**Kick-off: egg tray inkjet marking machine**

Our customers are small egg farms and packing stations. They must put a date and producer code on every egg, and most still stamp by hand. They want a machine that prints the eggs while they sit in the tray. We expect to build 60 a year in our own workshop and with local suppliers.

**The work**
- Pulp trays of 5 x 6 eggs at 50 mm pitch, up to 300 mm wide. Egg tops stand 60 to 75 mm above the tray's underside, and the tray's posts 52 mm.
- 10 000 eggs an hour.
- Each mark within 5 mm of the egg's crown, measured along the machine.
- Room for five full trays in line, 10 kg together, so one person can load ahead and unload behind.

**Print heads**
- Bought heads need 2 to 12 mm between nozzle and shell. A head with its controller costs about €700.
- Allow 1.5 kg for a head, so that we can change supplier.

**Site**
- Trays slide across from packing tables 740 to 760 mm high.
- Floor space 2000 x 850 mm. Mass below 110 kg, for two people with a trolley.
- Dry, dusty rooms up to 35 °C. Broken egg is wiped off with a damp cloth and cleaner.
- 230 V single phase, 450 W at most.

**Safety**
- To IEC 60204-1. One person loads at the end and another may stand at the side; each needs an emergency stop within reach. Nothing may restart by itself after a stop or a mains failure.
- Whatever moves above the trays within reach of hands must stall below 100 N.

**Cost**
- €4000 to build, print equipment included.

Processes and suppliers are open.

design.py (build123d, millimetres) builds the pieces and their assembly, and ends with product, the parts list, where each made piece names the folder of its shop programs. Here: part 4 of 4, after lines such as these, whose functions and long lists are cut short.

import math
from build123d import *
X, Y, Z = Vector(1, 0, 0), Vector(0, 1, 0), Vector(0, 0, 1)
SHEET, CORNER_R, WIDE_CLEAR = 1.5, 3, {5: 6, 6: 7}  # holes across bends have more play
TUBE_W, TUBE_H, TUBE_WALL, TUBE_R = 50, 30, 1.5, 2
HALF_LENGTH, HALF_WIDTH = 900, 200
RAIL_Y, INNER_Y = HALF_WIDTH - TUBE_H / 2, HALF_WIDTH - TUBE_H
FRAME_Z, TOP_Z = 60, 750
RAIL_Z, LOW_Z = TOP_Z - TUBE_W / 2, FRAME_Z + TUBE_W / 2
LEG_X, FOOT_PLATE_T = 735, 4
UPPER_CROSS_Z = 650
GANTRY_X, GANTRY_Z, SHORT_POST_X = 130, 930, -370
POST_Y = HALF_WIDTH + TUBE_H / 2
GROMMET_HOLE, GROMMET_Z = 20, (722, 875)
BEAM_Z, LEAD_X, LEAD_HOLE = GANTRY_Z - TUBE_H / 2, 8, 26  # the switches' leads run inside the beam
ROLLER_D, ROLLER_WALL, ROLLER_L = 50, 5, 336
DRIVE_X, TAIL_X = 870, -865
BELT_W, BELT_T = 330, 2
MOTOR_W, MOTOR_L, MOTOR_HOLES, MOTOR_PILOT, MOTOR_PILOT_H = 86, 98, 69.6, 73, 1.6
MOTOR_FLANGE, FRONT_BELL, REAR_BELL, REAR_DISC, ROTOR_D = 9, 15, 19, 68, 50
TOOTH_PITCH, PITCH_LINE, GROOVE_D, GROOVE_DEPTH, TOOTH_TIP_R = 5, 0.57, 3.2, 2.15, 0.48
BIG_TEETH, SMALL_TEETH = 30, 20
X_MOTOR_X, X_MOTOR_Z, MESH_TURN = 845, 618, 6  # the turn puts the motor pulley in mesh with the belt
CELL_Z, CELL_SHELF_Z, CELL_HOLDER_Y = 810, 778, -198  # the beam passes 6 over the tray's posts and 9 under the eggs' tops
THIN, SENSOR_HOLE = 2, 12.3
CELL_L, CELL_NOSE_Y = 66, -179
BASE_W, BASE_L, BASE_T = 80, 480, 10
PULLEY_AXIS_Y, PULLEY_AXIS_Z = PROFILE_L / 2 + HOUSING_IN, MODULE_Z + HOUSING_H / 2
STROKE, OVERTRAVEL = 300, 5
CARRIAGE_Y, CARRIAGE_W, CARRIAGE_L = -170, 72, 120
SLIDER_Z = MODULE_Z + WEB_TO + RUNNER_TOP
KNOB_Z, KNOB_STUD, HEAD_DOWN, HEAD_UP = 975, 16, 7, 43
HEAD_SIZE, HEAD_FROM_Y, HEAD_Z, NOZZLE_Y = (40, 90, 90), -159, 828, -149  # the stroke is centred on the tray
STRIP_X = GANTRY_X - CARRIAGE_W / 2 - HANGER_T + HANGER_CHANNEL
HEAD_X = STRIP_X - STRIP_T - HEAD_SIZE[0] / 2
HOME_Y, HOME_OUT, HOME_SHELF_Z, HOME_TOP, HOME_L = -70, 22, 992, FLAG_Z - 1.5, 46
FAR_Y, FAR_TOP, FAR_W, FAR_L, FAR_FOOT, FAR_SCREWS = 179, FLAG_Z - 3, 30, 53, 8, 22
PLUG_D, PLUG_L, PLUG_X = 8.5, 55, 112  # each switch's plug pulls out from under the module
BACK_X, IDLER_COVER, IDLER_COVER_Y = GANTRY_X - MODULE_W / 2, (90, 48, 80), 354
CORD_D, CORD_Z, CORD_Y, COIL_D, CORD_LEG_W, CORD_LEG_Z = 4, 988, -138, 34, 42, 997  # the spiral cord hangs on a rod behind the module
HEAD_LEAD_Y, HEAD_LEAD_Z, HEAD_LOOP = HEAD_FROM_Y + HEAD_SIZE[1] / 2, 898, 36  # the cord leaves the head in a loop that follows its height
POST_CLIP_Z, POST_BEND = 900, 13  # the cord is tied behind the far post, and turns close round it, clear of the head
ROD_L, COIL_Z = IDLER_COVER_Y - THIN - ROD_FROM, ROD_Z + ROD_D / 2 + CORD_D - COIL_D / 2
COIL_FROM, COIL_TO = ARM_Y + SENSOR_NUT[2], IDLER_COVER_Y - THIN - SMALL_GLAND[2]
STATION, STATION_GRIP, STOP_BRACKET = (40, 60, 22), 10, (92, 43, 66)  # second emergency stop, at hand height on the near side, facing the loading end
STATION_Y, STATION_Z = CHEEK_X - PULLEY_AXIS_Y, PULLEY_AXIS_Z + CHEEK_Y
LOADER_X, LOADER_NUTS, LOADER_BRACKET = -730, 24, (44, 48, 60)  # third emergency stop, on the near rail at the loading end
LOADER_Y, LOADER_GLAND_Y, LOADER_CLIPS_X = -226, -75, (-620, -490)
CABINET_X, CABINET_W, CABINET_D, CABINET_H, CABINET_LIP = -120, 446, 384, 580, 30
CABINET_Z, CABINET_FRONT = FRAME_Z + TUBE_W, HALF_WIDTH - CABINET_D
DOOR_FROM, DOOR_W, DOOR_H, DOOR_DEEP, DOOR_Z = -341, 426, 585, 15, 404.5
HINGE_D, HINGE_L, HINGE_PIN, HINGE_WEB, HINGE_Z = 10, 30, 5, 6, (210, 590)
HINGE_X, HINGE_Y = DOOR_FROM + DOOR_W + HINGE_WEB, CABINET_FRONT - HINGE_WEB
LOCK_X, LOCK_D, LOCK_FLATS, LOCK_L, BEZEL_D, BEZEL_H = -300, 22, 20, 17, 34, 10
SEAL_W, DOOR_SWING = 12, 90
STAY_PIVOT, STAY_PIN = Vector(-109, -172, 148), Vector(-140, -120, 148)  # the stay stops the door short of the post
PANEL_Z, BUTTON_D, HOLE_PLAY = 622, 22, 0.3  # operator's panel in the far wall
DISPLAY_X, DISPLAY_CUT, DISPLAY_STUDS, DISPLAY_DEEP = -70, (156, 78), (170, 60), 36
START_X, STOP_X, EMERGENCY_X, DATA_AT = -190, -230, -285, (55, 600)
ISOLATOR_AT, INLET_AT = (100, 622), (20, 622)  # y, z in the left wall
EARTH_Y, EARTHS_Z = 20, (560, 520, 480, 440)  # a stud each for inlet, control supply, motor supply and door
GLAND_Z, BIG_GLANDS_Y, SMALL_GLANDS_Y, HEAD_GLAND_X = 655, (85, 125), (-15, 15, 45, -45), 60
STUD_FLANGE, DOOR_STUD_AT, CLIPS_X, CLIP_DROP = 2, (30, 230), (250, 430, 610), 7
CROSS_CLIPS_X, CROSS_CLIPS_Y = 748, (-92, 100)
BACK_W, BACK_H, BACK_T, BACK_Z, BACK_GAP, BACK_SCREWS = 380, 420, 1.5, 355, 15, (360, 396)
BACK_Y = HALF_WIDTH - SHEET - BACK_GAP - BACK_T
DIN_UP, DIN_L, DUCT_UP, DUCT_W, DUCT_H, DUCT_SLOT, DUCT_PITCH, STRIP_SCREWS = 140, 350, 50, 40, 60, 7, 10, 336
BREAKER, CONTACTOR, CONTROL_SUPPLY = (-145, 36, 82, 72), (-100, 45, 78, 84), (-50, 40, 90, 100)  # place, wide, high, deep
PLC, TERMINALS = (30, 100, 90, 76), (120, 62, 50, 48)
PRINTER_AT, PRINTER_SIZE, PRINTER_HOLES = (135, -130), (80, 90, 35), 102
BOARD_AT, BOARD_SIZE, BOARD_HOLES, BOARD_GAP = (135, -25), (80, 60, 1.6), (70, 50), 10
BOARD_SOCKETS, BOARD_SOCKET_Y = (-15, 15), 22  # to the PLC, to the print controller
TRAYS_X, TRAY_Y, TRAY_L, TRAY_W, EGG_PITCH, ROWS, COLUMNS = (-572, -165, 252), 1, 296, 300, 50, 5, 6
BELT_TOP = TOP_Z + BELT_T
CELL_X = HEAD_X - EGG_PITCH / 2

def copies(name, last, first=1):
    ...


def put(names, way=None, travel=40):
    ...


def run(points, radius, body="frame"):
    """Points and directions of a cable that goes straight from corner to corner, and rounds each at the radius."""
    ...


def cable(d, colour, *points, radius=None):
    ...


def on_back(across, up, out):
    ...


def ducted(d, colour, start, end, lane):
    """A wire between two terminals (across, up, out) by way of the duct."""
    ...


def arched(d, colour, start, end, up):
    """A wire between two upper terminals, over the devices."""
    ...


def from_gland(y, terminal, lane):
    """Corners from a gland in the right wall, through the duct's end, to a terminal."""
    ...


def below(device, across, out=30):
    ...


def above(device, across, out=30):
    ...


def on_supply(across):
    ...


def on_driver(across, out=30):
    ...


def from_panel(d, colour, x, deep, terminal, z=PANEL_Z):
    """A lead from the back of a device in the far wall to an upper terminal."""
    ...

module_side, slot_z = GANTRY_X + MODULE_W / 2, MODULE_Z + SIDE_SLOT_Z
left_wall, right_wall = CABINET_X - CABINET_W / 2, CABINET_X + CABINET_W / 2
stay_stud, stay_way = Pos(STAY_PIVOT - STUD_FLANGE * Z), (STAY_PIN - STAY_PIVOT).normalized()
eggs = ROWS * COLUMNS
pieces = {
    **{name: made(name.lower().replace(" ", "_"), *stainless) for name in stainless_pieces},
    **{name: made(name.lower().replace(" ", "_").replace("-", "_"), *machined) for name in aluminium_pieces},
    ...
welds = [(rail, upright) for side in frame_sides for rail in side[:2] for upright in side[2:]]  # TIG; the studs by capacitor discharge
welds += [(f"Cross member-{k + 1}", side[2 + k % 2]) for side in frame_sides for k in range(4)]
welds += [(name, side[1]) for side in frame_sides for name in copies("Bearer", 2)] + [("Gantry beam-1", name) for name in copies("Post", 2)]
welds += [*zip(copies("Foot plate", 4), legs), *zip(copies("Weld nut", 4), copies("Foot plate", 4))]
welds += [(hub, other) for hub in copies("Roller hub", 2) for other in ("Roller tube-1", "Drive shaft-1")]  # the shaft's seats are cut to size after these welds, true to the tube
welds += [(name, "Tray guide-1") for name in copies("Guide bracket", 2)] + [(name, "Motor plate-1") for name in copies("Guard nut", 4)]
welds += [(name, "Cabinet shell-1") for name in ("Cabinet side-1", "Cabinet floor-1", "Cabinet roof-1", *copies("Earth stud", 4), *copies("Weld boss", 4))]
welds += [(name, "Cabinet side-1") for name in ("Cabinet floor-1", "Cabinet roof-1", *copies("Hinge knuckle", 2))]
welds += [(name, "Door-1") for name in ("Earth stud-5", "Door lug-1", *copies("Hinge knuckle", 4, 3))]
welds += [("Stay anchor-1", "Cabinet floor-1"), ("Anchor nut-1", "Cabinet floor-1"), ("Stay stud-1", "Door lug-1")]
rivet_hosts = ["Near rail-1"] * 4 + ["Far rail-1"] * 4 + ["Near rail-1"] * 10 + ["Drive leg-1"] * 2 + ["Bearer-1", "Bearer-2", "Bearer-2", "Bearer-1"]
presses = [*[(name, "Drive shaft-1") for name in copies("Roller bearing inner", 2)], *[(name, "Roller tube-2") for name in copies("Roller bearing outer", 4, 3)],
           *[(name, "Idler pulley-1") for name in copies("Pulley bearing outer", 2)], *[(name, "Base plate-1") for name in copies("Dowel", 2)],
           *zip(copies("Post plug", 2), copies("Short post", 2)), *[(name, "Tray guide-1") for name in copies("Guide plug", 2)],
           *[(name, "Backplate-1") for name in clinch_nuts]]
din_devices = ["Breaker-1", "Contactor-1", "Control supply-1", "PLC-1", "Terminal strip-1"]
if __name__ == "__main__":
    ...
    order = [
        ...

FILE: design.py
        {"put": ["@door"], "turn": {"at": [left_wall + CABINET_LIP, CABINET_FRONT + SHEET, DOOR_Z], "axis": [0, 0, 1], "angle": -1.7}, "path": [[8.5, 0, 0], [0, -CABINET_D, 0]]},
        put(copies("Hinge pin", 2), Z, 2 * HINGE_L), put("Stay bolt-1", -Z, 55),

        {"put": ["Conveyor belt-1"], "in_place": "threaded"},  # then spliced, and stretched 0.3% by the take-up screws
        put(copies("Drive nip guard", 2), Z), put(copies("Guard screw", 8, 5), Z),
        put(copies("Tail nip guard", 2), -Z), put(copies("Guard screw", 10, 9), -Y), put(copies("Guard screw", 12, 11), Y),
        {"group": "guide", "steps": [put("Tray guide-1"), put(copies("Guide bracket", 2), Z), put("Guide plug-1", -X), put("Guide plug-2", X)]},
        {"put": ["@guide"], "path": [[0, 0, 55], [0, 100, 0], [2 * HALF_LENGTH + 50, 0, 0]]}, put(["Photocell bracket-1", "Loading stop bracket-1"], -Y), put(copies("Bracket screw", 8), -Y, 70),
        put("Stop station-2", -X), put(copies("Station screw", 4, 3), -X, 60), put(copies("Holder nut", 4, 3), X),
        put("Photocell holder-1", Z), put(copies("Holder screw", 2), Z), put(copies("Holder nut", 2), -Z, 15),
        put("Sensor nut-2", Z), put("Photocell-1", -Y, 80), put("Sensor nut-1", -Y, 60),
        {"group": "head", "steps": [put("Head slide-1"), put("Print head-1", -X), put(copies("Head screw", 2), X)]},
        put("@head", -X), put("Knob washer-1", -X), put("Knob spring-1", -X), put("Star knob-1", -X),
        *[{"group": f"tray {k}", "steps": [put(f"Egg tray-{k}"), put(copies("Egg", k * eggs, (k - 1) * eggs + 1), Z, 60)]} for k in (1, 2, 3)],
        put("@tray 1", Z, 350), put("@tray 2", Z, 350), put("@tray 3", X, HALF_LENGTH),
    ]

    low_z, high_z = GROMMET_Z
    inlet_x, switch_x, lug_x, lug_y, floor_z = left_wall + 40, left_wall + SHEET + 40, left_wall + SHEET + STUD_FLANGE + 3, EARTH_Y + 20, CABINET_Z + 6
    board_top = (BOARD_AT[1] + BOARD_SOCKET_Y, BOARD_GAP + BOARD_SIZE[2] + 2.5)
    printer_top, printer_socket = PRINTER_AT[1] + PRINTER_SIZE[1] / 2, BOARD_AT[0] + BOARD_SOCKETS[1]
    lead_x, lead_y, clip_z = module_side + MOTOR_L - REAR_BELL / 2, MOTOR_L - REAR_BELL / 2 - HALF_WIDTH, UPPER_CROSS_Z - TUBE_H / 2 - CLIP_DROP
    station_x = BACK_X - THIN - STATION[2] / 2
    loader_x, loader_clip_z = LOADER_X - LOADER_NUTS - STATION[2] / 2, TOP_Z - TUBE_W - CLIP_DROP
    head_side, turn_x, tie_y = HEAD_X - HEAD_SIZE[0] / 2, GANTRY_X - TUBE_W / 2 - CLIP_DROP, HALF_WIDTH + TUBE_H + CLIP_DROP
    entry_y = tie_y - 2 * POST_BEND

    def down_the_post(x, aside, z, gland_y):
        """Corners down the inside of the near post, through the drip loop and up to a gland."""
        y = aside - POST_Y
        return [(x, y, z), (x, y, low_z), (GANTRY_X + 52, y, low_z), (GANTRY_X + 60, y, 580),
                (GANTRY_X + 30 + aside, y + 35, 580), (GANTRY_X + 30 + aside, y + 35, 675), (GANTRY_X + 30 + aside, gland_y, GLAND_Z)]

    def switch_leads(start, side, gland_y, terminal, lane):
        """From a switch to its plug under the module, and from there in a loop through the base plate and the beam."""
        x, y, z, loop = GANTRY_X + LEAD_X + 2.2 * side, start[1], GANTRY_Z + BASE_T + PLUG_D / 2, start[1] + PLUG_L + 12
        return [cable(3.5, "grey", start, (start[0], y, z), (PLUG_X, y - 15, z), (PLUG_X, y, z), radius=10.6),
                cable(3.5, "grey", (PLUG_X, y + PLUG_L, z), (PLUG_X, loop, z), (x, loop, z), (x, y, z), (x, y, BEAM_Z),
                      *down_the_post(x, 5.2 * side, BEAM_Z, gland_y), *from_gland(gland_y, terminal, lane), radius=11)]

    def earth_wire(z, terminal, lane):
        y = BACK_Y - terminal[2]
        return cable(2.5, "green", (lug_x, lug_y, z), (lug_x, y, z), (lug_x, y, BACK_Z + DUCT_UP + lane), on_back(terminal[0], DUCT_UP + lane, terminal[2]), on_back(*terminal))

    def to_breaker(colour, z, across):
        end = on_back(*above(BREAKER, across))
        return cable(2.5, colour, (switch_x, ISOLATOR_AT[0] + 12, z), (end[0], ISOLATOR_AT[0] + 12, z), (end[0], end[1], end[2] + 35), end)

    # 230 V, 2 A: C14 filter inlet, isolator, D6 breaker; from there to the control supply, and through the contactor to the motor supply. 1.5 mm2.
    # Earth: one conductor a welded stud, each under a toothed spring washer and a lock nut. The floor screws bond the bare frame, on the same washers.
    # 48 V, 7.3 A: motor supply to both stepper drivers, 1.5 mm2. Driver 1 gives the conveyor motor 5 A a phase and driver 2 the traverse motor 1.3 A, by screened 4 x 0.75 mm2.
    # 24 V, 2.5 A: control supply to the PLC and the terminal strip; from the PLC to the display, and to the interface board, which feeds the print controller.
    # Stop: the contactor's coil (0.2 A) is fed from 24 V through the panel's emergency stop, the gantry's, the loading end's, and the start button, which the contactor's own contact then bridges;
    # it returns through a PLC output. So any emergency stop, a mains failure or the PLC cuts both drives, and only the start button brings them back, to be homed.
    # The emergency stops' second contacts and the contactor's second contact go to the PLC, which disables both drivers and the printing, and finds a welded contactor.
    # Inputs, home switch and far switch by three-core cables to the terminal strip; start and stop by two-core cables to the PLC. Stop ends the row and drops the contactor.
    # Text: date, lot and producer code are keyed in at the display, and go by RS-422 to the PLC and by RS-232 to the print controller. Layouts are loaded at the panel's USB socket.
    # The flag reaches the home switch 25 mm before the stroke's near end, and the far switch 66 mm before its far end; the PLC checks its count at both.
    # Outputs: step, direction and a common enable to each driver; the contactor; trigger and reverse to the interface board, and ready from it. The motors have no brake and no encoder.
    # Leads end on the face of their device; its plug-in terminals are left off
    cables = [
        cable(2.5, "brown", (inlet_x, INLET_AT[0] + 7, PANEL_Z), (inlet_x + 18, INLET_AT[0] + 7, PANEL_Z), (inlet_x + 18, ISOLATOR_AT[0] - 12, PANEL_Z + 10), (switch_x, ISOLATOR_AT[0] - 12, PANEL_Z + 10)),

        cable(2.5, "blue", (inlet_x, INLET_AT[0] - 7, PANEL_Z), (inlet_x + 24, INLET_AT[0] - 7, PANEL_Z), (inlet_x + 24, ISOLATOR_AT[0] - 12, PANEL_Z - 10), (switch_x, ISOLATOR_AT[0] - 12, PANEL_Z - 10)),
        to_breaker("brown", PANEL_Z + 10, -140), to_breaker("blue", PANEL_Z - 10, -150),
        ducted(2.5, "brown", below(BREAKER, -140), below(CONTACTOR, -110), 10), ducted(2.5, "blue", below(BREAKER, -150), below(CONTACTOR, -120), 6),
        ducted(2.5, "brown", below(BREAKER, -140, 34), below(CONTROL_SUPPLY, -60, 34), 2), ducted(2.5, "blue", below(BREAKER, -150, 34), below(CONTROL_SUPPLY, -50, 34), -2),
        ducted(2.5, "brown", below(CONTACTOR, -90, 24), on_supply(-160), 2), ducted(2.5, "blue", below(CONTACTOR, -80, 24), on_supply(-150), -2),
        cable(2.5, "green", (inlet_x, INLET_AT[0], PANEL_Z - 6), (inlet_x + 14, INLET_AT[0], PANEL_Z - 6), (inlet_x + 14, lug_y + 20, EARTHS_Z[0]), (lug_x, lug_y + 20, EARTHS_Z[0]), (lug_x, lug_y, EARTHS_Z[0])),
        earth_wire(EARTHS_Z[2], on_supply(-140), 6), earth_wire(EARTHS_Z[1], below(CONTROL_SUPPLY, -40, 42), -5),
        {"d": 2.5, "finish": "green rubber", "through": [
            *run([(lug_x, lug_y, EARTHS_Z[3]), (lug_x, lug_y + 15, EARTHS_Z[3]), (lug_x, lug_y + 15, floor_z), (DOOR_STUD_AT[0], lug_y + 15, floor_z),
                  (DOOR_STUD_AT[0], -100, floor_z), (DOOR_STUD_AT[0], -100, DOOR_STUD_AT[1]), (DOOR_STUD_AT[0], -140, DOOR_STUD_AT[1]), (DOOR_STUD_AT[0], -140, DOOR_STUD_AT[1] - 20)], 9),
            ["frame", [DOOR_STUD_AT[0], -165, floor_z + 35], [0, -1, 0]], ["door", [DOOR_STUD_AT[0], SHEET + STUD_FLANGE + 3 - HALF_WIDTH, DOOR_STUD_AT[1] - 20], [0, 0, 1]]]},
        ducted(2.5, "red", on_supply(-70), on_driver(-20, 12), -10), ducted(2.5, "black", on_supply(-90), on_driver(-10, 12), -7),
        ducted(2.5, "red", on_supply(-80), on_driver(50, 12), 0), ducted(2.5, "black", on_supply(-100), on_driver(60, 12), 4),
        arched(2, "red", above(CONTROL_SUPPLY, -40), above(PLC, -10), 198), arched(2, "black", above(CONTROL_SUPPLY, -50), above(PLC, 0), 202),
        arched(2, "red", above(CONTROL_SUPPLY, -40, 22), above(TERMINALS, 130, 22), 198), arched(2, "black", above(CONTROL_SUPPLY, -50, 22), above(TERMINALS, 140, 22), 202),
        from_panel(2, "red", EMERGENCY_X + 4, 35, above(CONTROL_SUPPLY, -40, 60)), from_panel(3.5, "grey", EMERGENCY_X - 4, 35, above(TERMINALS, 100, 35), PANEL_Z - 6),
        arched(2, "red", above(TERMINALS, 120, 14), above(CONTACTOR, -80, 14), 198), from_panel(3.5, "grey", START_X - 6, 35, above(CONTACTOR, -80, 66)),
        arched(2, "red", above(CONTACTOR, -80, 56), above(CONTACTOR, -110, 56), 198),
        arched(2, "black", above(CONTACTOR, -100, 50), above(PLC, 0, 50), 198), arched(3.5, "grey", above(CONTACTOR, -90, 40), above(PLC, 10, 40), 206),
        from_panel(3.5, "grey", START_X, 35, above(PLC, 30, 50)), from_panel(3.5, "grey", STOP_X, 35, above(PLC, 20, 56)),
        from_panel(4, "grey", DISPLAY_X, DISPLAY_DEEP, above(PLC, 45, 45)), arched(4, "grey", above(TERMINALS, 110), above(PLC, 70), 206),
        ducted(3.5, "grey", below(PLC, 30, 50), on_driver(0, 50), 0), ducted(3.5, "grey", below(PLC, 40, 50), on_driver(70, 50), 0),
        ducted(4, "grey", below(PLC, 70, board_top[1]), (BOARD_AT[0] + BOARD_SOCKETS[0], *board_top), -4),
        ducted(3.5, "grey", below(PLC, 60, 28), (130, printer_top, 28), -12),
        cable(4, "black", (DATA_AT[0], HALF_WIDTH - 35, DATA_AT[1]), (DATA_AT[0], BACK_Y - 80, DATA_AT[1]), on_back(145, printer_top - 20, 80), on_back(145, printer_top - 20, PRINTER_SIZE[2])),
        cable(4, "grey", on_back(printer_socket, *board_top), on_back(printer_socket, 22, board_top[1]), on_back(190, 22, board_top[1]), on_back(190, printer_top - 20, board_top[1]),
              on_back(PRINTER_AT[0] + PRINTER_SIZE[0] / 2, printer_top - 20, board_top[1])),
        {"d": 6, "finish": "black rubber", "through": [
            *run([(X_MOTOR_X + 5, lead_y, X_MOTOR_Z - MOTOR_W / 2), (X_MOTOR_X + 5, lead_y, 428), (LEG_X + 39, lead_y, 428), (LEG_X + 39, lead_y, 560)], 37)[:-1],
            *run([(LEG_X + 39, lead_y, 560), (LEG_X + 39, lead_y, 595), (CROSS_CLIPS_X, CROSS_CLIPS_Y[0] - 20, clip_z), (CROSS_CLIPS_X, 155, clip_z),
                  (690, 155, clip_z), (650, RAIL_Y, TOP_Z - TUBE_W - CLIP_DROP), (215, RAIL_Y, TOP_Z - TUBE_W - CLIP_DROP),
                  (155, BIG_GLANDS_Y[1], GLAND_Z), *from_gland(BIG_GLANDS_Y[1], on_driver(-10, 40), 12)], 19)]},
        cable(6, "black", (lead_x, -285, PULLEY_AXIS_Z - MOTOR_W / 2), (lead_x, -285, 915), (GANTRY_X + 55, -POST_Y, high_z),
              *down_the_post(GANTRY_X, 0, high_z, BIG_GLANDS_Y[0]), *from_gland(BIG_GLANDS_Y[0], on_driver(60, 40), 4), radius=19),
        *switch_leads((module_side + HOME_OUT, HOME_Y, HOME_TOP - HOME_L), 1, SMALL_GLANDS_Y[2], below(TERMINALS, 100), -6),
        *switch_leads((module_side + FAR_W / 2, FAR_Y, FAR_TOP - FAR_L), -1, SMALL_GLANDS_Y[1], below(TERMINALS, 120), -1),
        cable(3.5, "grey", (station_x, STATION_Y, STATION_Z - STATION[1] / 2), (station_x, STATION_Y, 938), (GANTRY_X + 48, STATION_Y, 938), (GANTRY_X + 48, -POST_Y, high_z - 5.2),
              (GANTRY_X + 8, -POST_Y, high_z - 5.2), (GANTRY_X + 8, -POST_Y, low_z + 5.2), (GANTRY_X + 58, -POST_Y, low_z + 5.2), (GANTRY_X + 66, -POST_Y, 573), (GANTRY_X + 12, -180, 573),
              (GANTRY_X + 12, -180, 670), (GANTRY_X + 12, SMALL_GLANDS_Y[3], GLAND_Z), *from_gland(SMALL_GLANDS_Y[3], below(TERMINALS, 110, 20), 9)),
        cable(3.5, "grey", (loader_x, LOADER_Y, RAIL_Z - STATION[1] / 2), (loader_x, LOADER_Y, 665), (-690, LOADER_Y, 665), (-650, -RAIL_Y, loader_clip_z), (-470, -RAIL_Y, loader_clip_z),
              (-400, -175, loader_clip_z), (GANTRY_X + 7, -175, loader_clip_z), (GANTRY_X + 7, -175, 600), (GANTRY_X + 7, LOADER_GLAND_Y, 600), (GANTRY_X + 7, LOADER_GLAND_Y, GLAND_Z),
              *from_gland(LOADER_GLAND_Y, below(TERMINALS, 130, 35), -12)),
        cable(3.5, "black", (CELL_X, CELL_NOSE_Y - CELL_L, CELL_Z), (CELL_X, -266, CELL_Z), (CELL_X, -266, 745), (CELL_X + 30, -POST_Y, low_z - 5.2), (GANTRY_X + 44, -POST_Y, low_z - 5.2), (GANTRY_X + 50, -POST_Y, 595),
              (GANTRY_X + 18, -180, 595), (GANTRY_X + 18, -180, 670), (GANTRY_X + 18, SMALL_GLANDS_Y[0], GLAND_Z), *from_gland(SMALL_GLANDS_Y[0], below(TERMINALS, 140), 4)),
        {"d": CORD_D, "finish": "black rubber", "through": [
            ["head", [head_side, HEAD_LEAD_Y, HEAD_LEAD_Z], [-1, 0, 0]],
            ["head", [head_side - HEAD_LOOP, (HEAD_LEAD_Y + CORD_Y) / 2, (HEAD_LEAD_Z + CORD_Z - HEAD_UP) / 2], list(Vector(0, -1, 2).normalized())],
            *run([(head_side, CORD_Y, CORD_Z), (HEAD_X, CORD_Y, CORD_Z), (HEAD_X, COIL_FROM, CORD_Z)], 14, "carriage"),
            *run([(HEAD_X, IDLER_COVER_Y - 30, CORD_Z), (HEAD_X, IDLER_COVER_Y + 22, CORD_Z), (HEAD_X, IDLER_COVER_Y + 22, GANTRY_Z + BASE_T), (GANTRY_X, tie_y, GANTRY_Z - CLIP_DROP),
                  (GANTRY_X, tie_y, high_z), (turn_x, tie_y, high_z), (turn_x, entry_y, high_z), (GANTRY_X, entry_y, high_z), (GANTRY_X, POST_Y, low_z),
                  (HEAD_GLAND_X, POST_Y, low_z), (HEAD_GLAND_X, HALF_WIDTH + 48, GLAND_Z), (HEAD_GLAND_X, BACK_Y - 72, GLAND_Z), on_back(160, PRINTER_AT[1], 72), on_back(160, PRINTER_AT[1], PRINTER_SIZE[2])], POST_BEND)]},
    ]

    row_turn = math.degrees(EGG_PITCH / (ROLLER_D / 2 + BELT_T / 2))
    first_row = (HEAD_X - TRAYS_X[1]) / EGG_PITCH - (ROWS - 1) / 2

    product = {
        "name": "Egg tray inkjet marking machine",
        "yearly": 60,
        "pieces": pieces,
        "bodies": {
            "frame": ["Near rail-1"],
            "drive roller": ["Roller tube-1", "Drive shaft-1", "Shaft key-1", "Shaft circlip-1", "Roller pulley-1", "Set screw-1", *copies("Roller hub", 2), *copies("Roller bearing inner", 2)],
            "tail roller": ["Roller tube-2", *copies("Roller bearing outer", 4, 3)],
            "conveyor rotor": ["Motor rotor-1", "Motor pulley-1", "Set screw-2"],
            "traverse rotor": ["Motor rotor-2", "Traverse pulley-1", "Hub screw-1"],
            "idler": ["Idler pulley-1", *copies("Pulley bearing outer", 2)],
            "carriage": ["Slider-1", "Carriage table-1", "Switch flag-1", "Head hanger-1", "Knob washer-1", "Knob spring-1", "Star knob-1", *copies("Runner block", 2), *copies("Runner screw", 8),
                         "Cord arm-1", "Small gland-7", "Small gland nut-7", *copies("Arm screw", 2),
                         *copies("Belt grip", 2), *copies("Belt clamp", 2), *copies("Grip screw", 4), *copies("Table screw", 8), *copies("Flag screw", 2), *copies("Hanger screw", 2)],
            "head": ["Head slide-1", "Print head-1", *copies("Head screw", 2)],
            "door": ["Door-1", "Door seal-1", "Lock body-1", "Panel nut-4", "Earth stud-5", "Earth lug-5", "Earth washer-5", "Earth nut-5", *copies("Hinge knuckle", 4, 3), *copies("Hinge pin", 2),
                     "Door lug-1", "Stay stud-1", "Stay sleeve-1", "Stay washer-1", "Stay nut-1"],
            "stay": ["Door stay-1"],
            "lock": ["Lock barrel-1", "Lock cam-1", "Cam screw-1"],
            "trays": copies("Egg tray", 3) + copies("Egg", 3 * eggs),
        },
        "joins": [
            *[[a, b, "weld"] for a, b in welds],
            *[[a, b, "press"] for a, b in presses],
            *[[a, b, "crimp"] for a, b in zip(copies("Rivet nut", 24), rivet_hosts)],  # their bulges are left off
            *[[name, "DIN rail-1", "clamp"] for name in din_devices],
            ["Traverse pulley-1", "Motor rotor-2", "clamp"], ["Bore circlip-1", "Bearing block-1", "snap"], ["Shaft circlip-1", "Drive shaft-1", "snap"],
            *[[name, "Base plate-1", "rests"] for name in copies("Lead plug", 2)],
            ["Duct lid-1", "Wire duct-1", "clamp"],  # it snaps on, by beads that are left off
            ["End plate-1", "Pulley housing-1", "glue"], ["Idler plate-1", "Pulley housing-2", "glue"], ["Door seal-1", "Door-1", "glue"],  # by adhesive film
            *[[a, b, "glue"] for a, b in zip(copies("Cable clip", 8), ["Far rail-1"] * 3 + ["Cross member-4"] * 2 + ["Post-2"] + ["Near rail-1"] * 2)],
            *[[f"Hinge pin-{k}", f"Hinge knuckle-{k + 2}", "rests"] for k in (1, 2)],
            *[[f"Egg-{k + 1}", f"Egg tray-{k // eggs + 1}", "rests"] for k in range(3 * eggs)],
        ],
        "joints": [
            {"name": "conveyor", "type": "hinge", "on": "frame", "moves": "drive roller", "at": [DRIVE_X, 0, RAIL_Z], "axis": [0, 1, 0]},
            {"name": "conveyor rotor", "type": "hinge", "on": "frame", "moves": "conveyor rotor", "at": [X_MOTOR_X, -HALF_WIDTH, X_MOTOR_Z], "axis": [0, 1, 0]},
            {"name": "tail roller", "type": "hinge", "on": "frame", "moves": "tail roller", "at": [TAIL_X, 0, RAIL_Z], "axis": [0, 1, 0]},
            {"name": "feed", "type": "slide", "on": "frame", "moves": "trays", "at": [TRAYS_X[1], TRAY_Y, BELT_TOP], "axis": [1, 0, 0], "range": [-140, 460], "loose": True},
            {"name": "traverse", "type": "slide", "on": "frame", "moves": "carriage", "at": [GANTRY_X, CARRIAGE_Y, SLIDER_Z], "axis": [0, 1, 0], "range": [-OVERTRAVEL, STROKE + OVERTRAVEL]},
            {"name": "traverse rotor", "type": "hinge", "on": "frame", "moves": "traverse rotor", "at": [GANTRY_X, -PULLEY_AXIS_Y, PULLEY_AXIS_Z], "axis": [-1, 0, 0]},
            {"name": "idler", "type": "hinge", "on": "frame", "moves": "idler", "at": [GANTRY_X, PULLEY_AXIS_Y, PULLEY_AXIS_Z], "axis": [-1, 0, 0]},
            {"name": "head height", "type": "slide", "on": "carriage", "moves": "head", "at": [STRIP_X, CARRIAGE_Y, KNOB_Z], "axis": [0, 0, 1], "range": [-HEAD_DOWN, HEAD_UP],
             "holds_by": ["Knob washer-1", "Head slide-1"]},
            {"name": "lock", "type": "hinge", "on": "door", "moves": "lock", "at": [LOCK_X, -HALF_WIDTH, DOOR_Z], "axis": [0, -1, 0], "range": [0, 90], "holds_by": ["Lock barrel-1", "Lock body-1"]},
            {"name": "door", "type": "hinge", "on": "frame", "moves": "door", "at": [HINGE_X, HINGE_Y, DOOR_Z], "axis": [0, 0, 1], "range": [0, DOOR_SWING], "after": {"lock": 90}, "holds_by": "hand"},
            {"name": "stay", "type": "hinge", "on": "door", "moves": "stay", "at": list(STAY_PIVOT), "axis": [0, 0, 1]},
        ],
        "loops": [{"between": ["stay", "frame"], "type": "slot", "at": list(STAY_PIN), "axis": [0, 0, 1], "along": list(stay_way)}],
        "stops": [
            {"joint": "traverse", "at": -OVERTRAVEL, "between": ["Slider-1", "Buffer-1"]},
            {"joint": "traverse", "at": STROKE + OVERTRAVEL, "between": ["Slider-1", "Buffer-2"]},
            {"joint": "head height", "at": -HEAD_DOWN, "between": ["Head slide-1", "Star knob-1"]},
            {"joint": "door", "at": DOOR_SWING, "between": ["Door stay-1", "Stay bolt-1"]},
            {"joint": "head height", "at": HEAD_UP, "between": ["Head slide-1", "Star knob-1"]},
        ],
        "couples": [
            {"follows": "conveyor rotor", "drive": "conveyor", "between": ["Motor pulley-1", "Roller pulley-1"], "belt": "Drive belt-1", "ratio": BIG_TEETH / SMALL_TEETH},
            {"follows": "tail roller", "drive": "conveyor", "between": ["Roller tube-2", "Roller tube-1"], "belt": "Conveyor belt-1"},
            {"follows": "traverse rotor", "drive": "traverse", "between": ["Traverse pulley-1", "Belt grip-1"], "belt": "Traverse belt-1", "ratio": 360 / (BIG_TEETH * TOOTH_PITCH)},
            {"follows": "idler", "drive": "traverse rotor", "between": ["Idler pulley-1", "Traverse pulley-1"], "belt": "Traverse belt-1"},
        ],
        "drives": [
            {"joint": "conveyor", "by": ["Motor stator-1", "Motor rotor-1"], "rated": 5.7, "peak": 9.5, "speed": 660, "brake": False},
            {"joint": "traverse", "by": ["Motor stator-2", "Motor rotor-2"], "rated": 55, "peak": 74, "speed": 350, "brake": False},  # at 1.3 A it stalls against a hand
        ],
        "tools": [{"on": "Print head-1", "at": [HEAD_X, NOZZLE_Y, HEAD_Z], "payload_kg": 1.5}],
        "springs": [{"copy": "Spiral cord-1", "from": ["carriage", [HEAD_X, COIL_FROM, COIL_Z]], "to": ["frame", [HEAD_X, COIL_TO, COIL_Z]]}],  # the head's cord, which stretches with the stroke
        "cables": cables,
        "order": order,
        "show": [step for k in range(ROWS) for step in (
            {"move": {"conveyor": round((first_row + k) * row_turn, 1), "feed": round((first_row + k) * EGG_PITCH, 1)}, "seconds": 0.35 if k else 0.7},
            {"move": {"traverse": 0 if k % 2 else STROKE}, "seconds": 1.05})],
        "carries": [{"on": copies("Slider bed", 2), "newtons": 100}],
        "spec": {"size": [1800, 700, 1050], "grams": 91300, "volts": 230, "watts": 450},  # the mass is the pieces' sum, to be weighed, and the supply is an estimate
    }
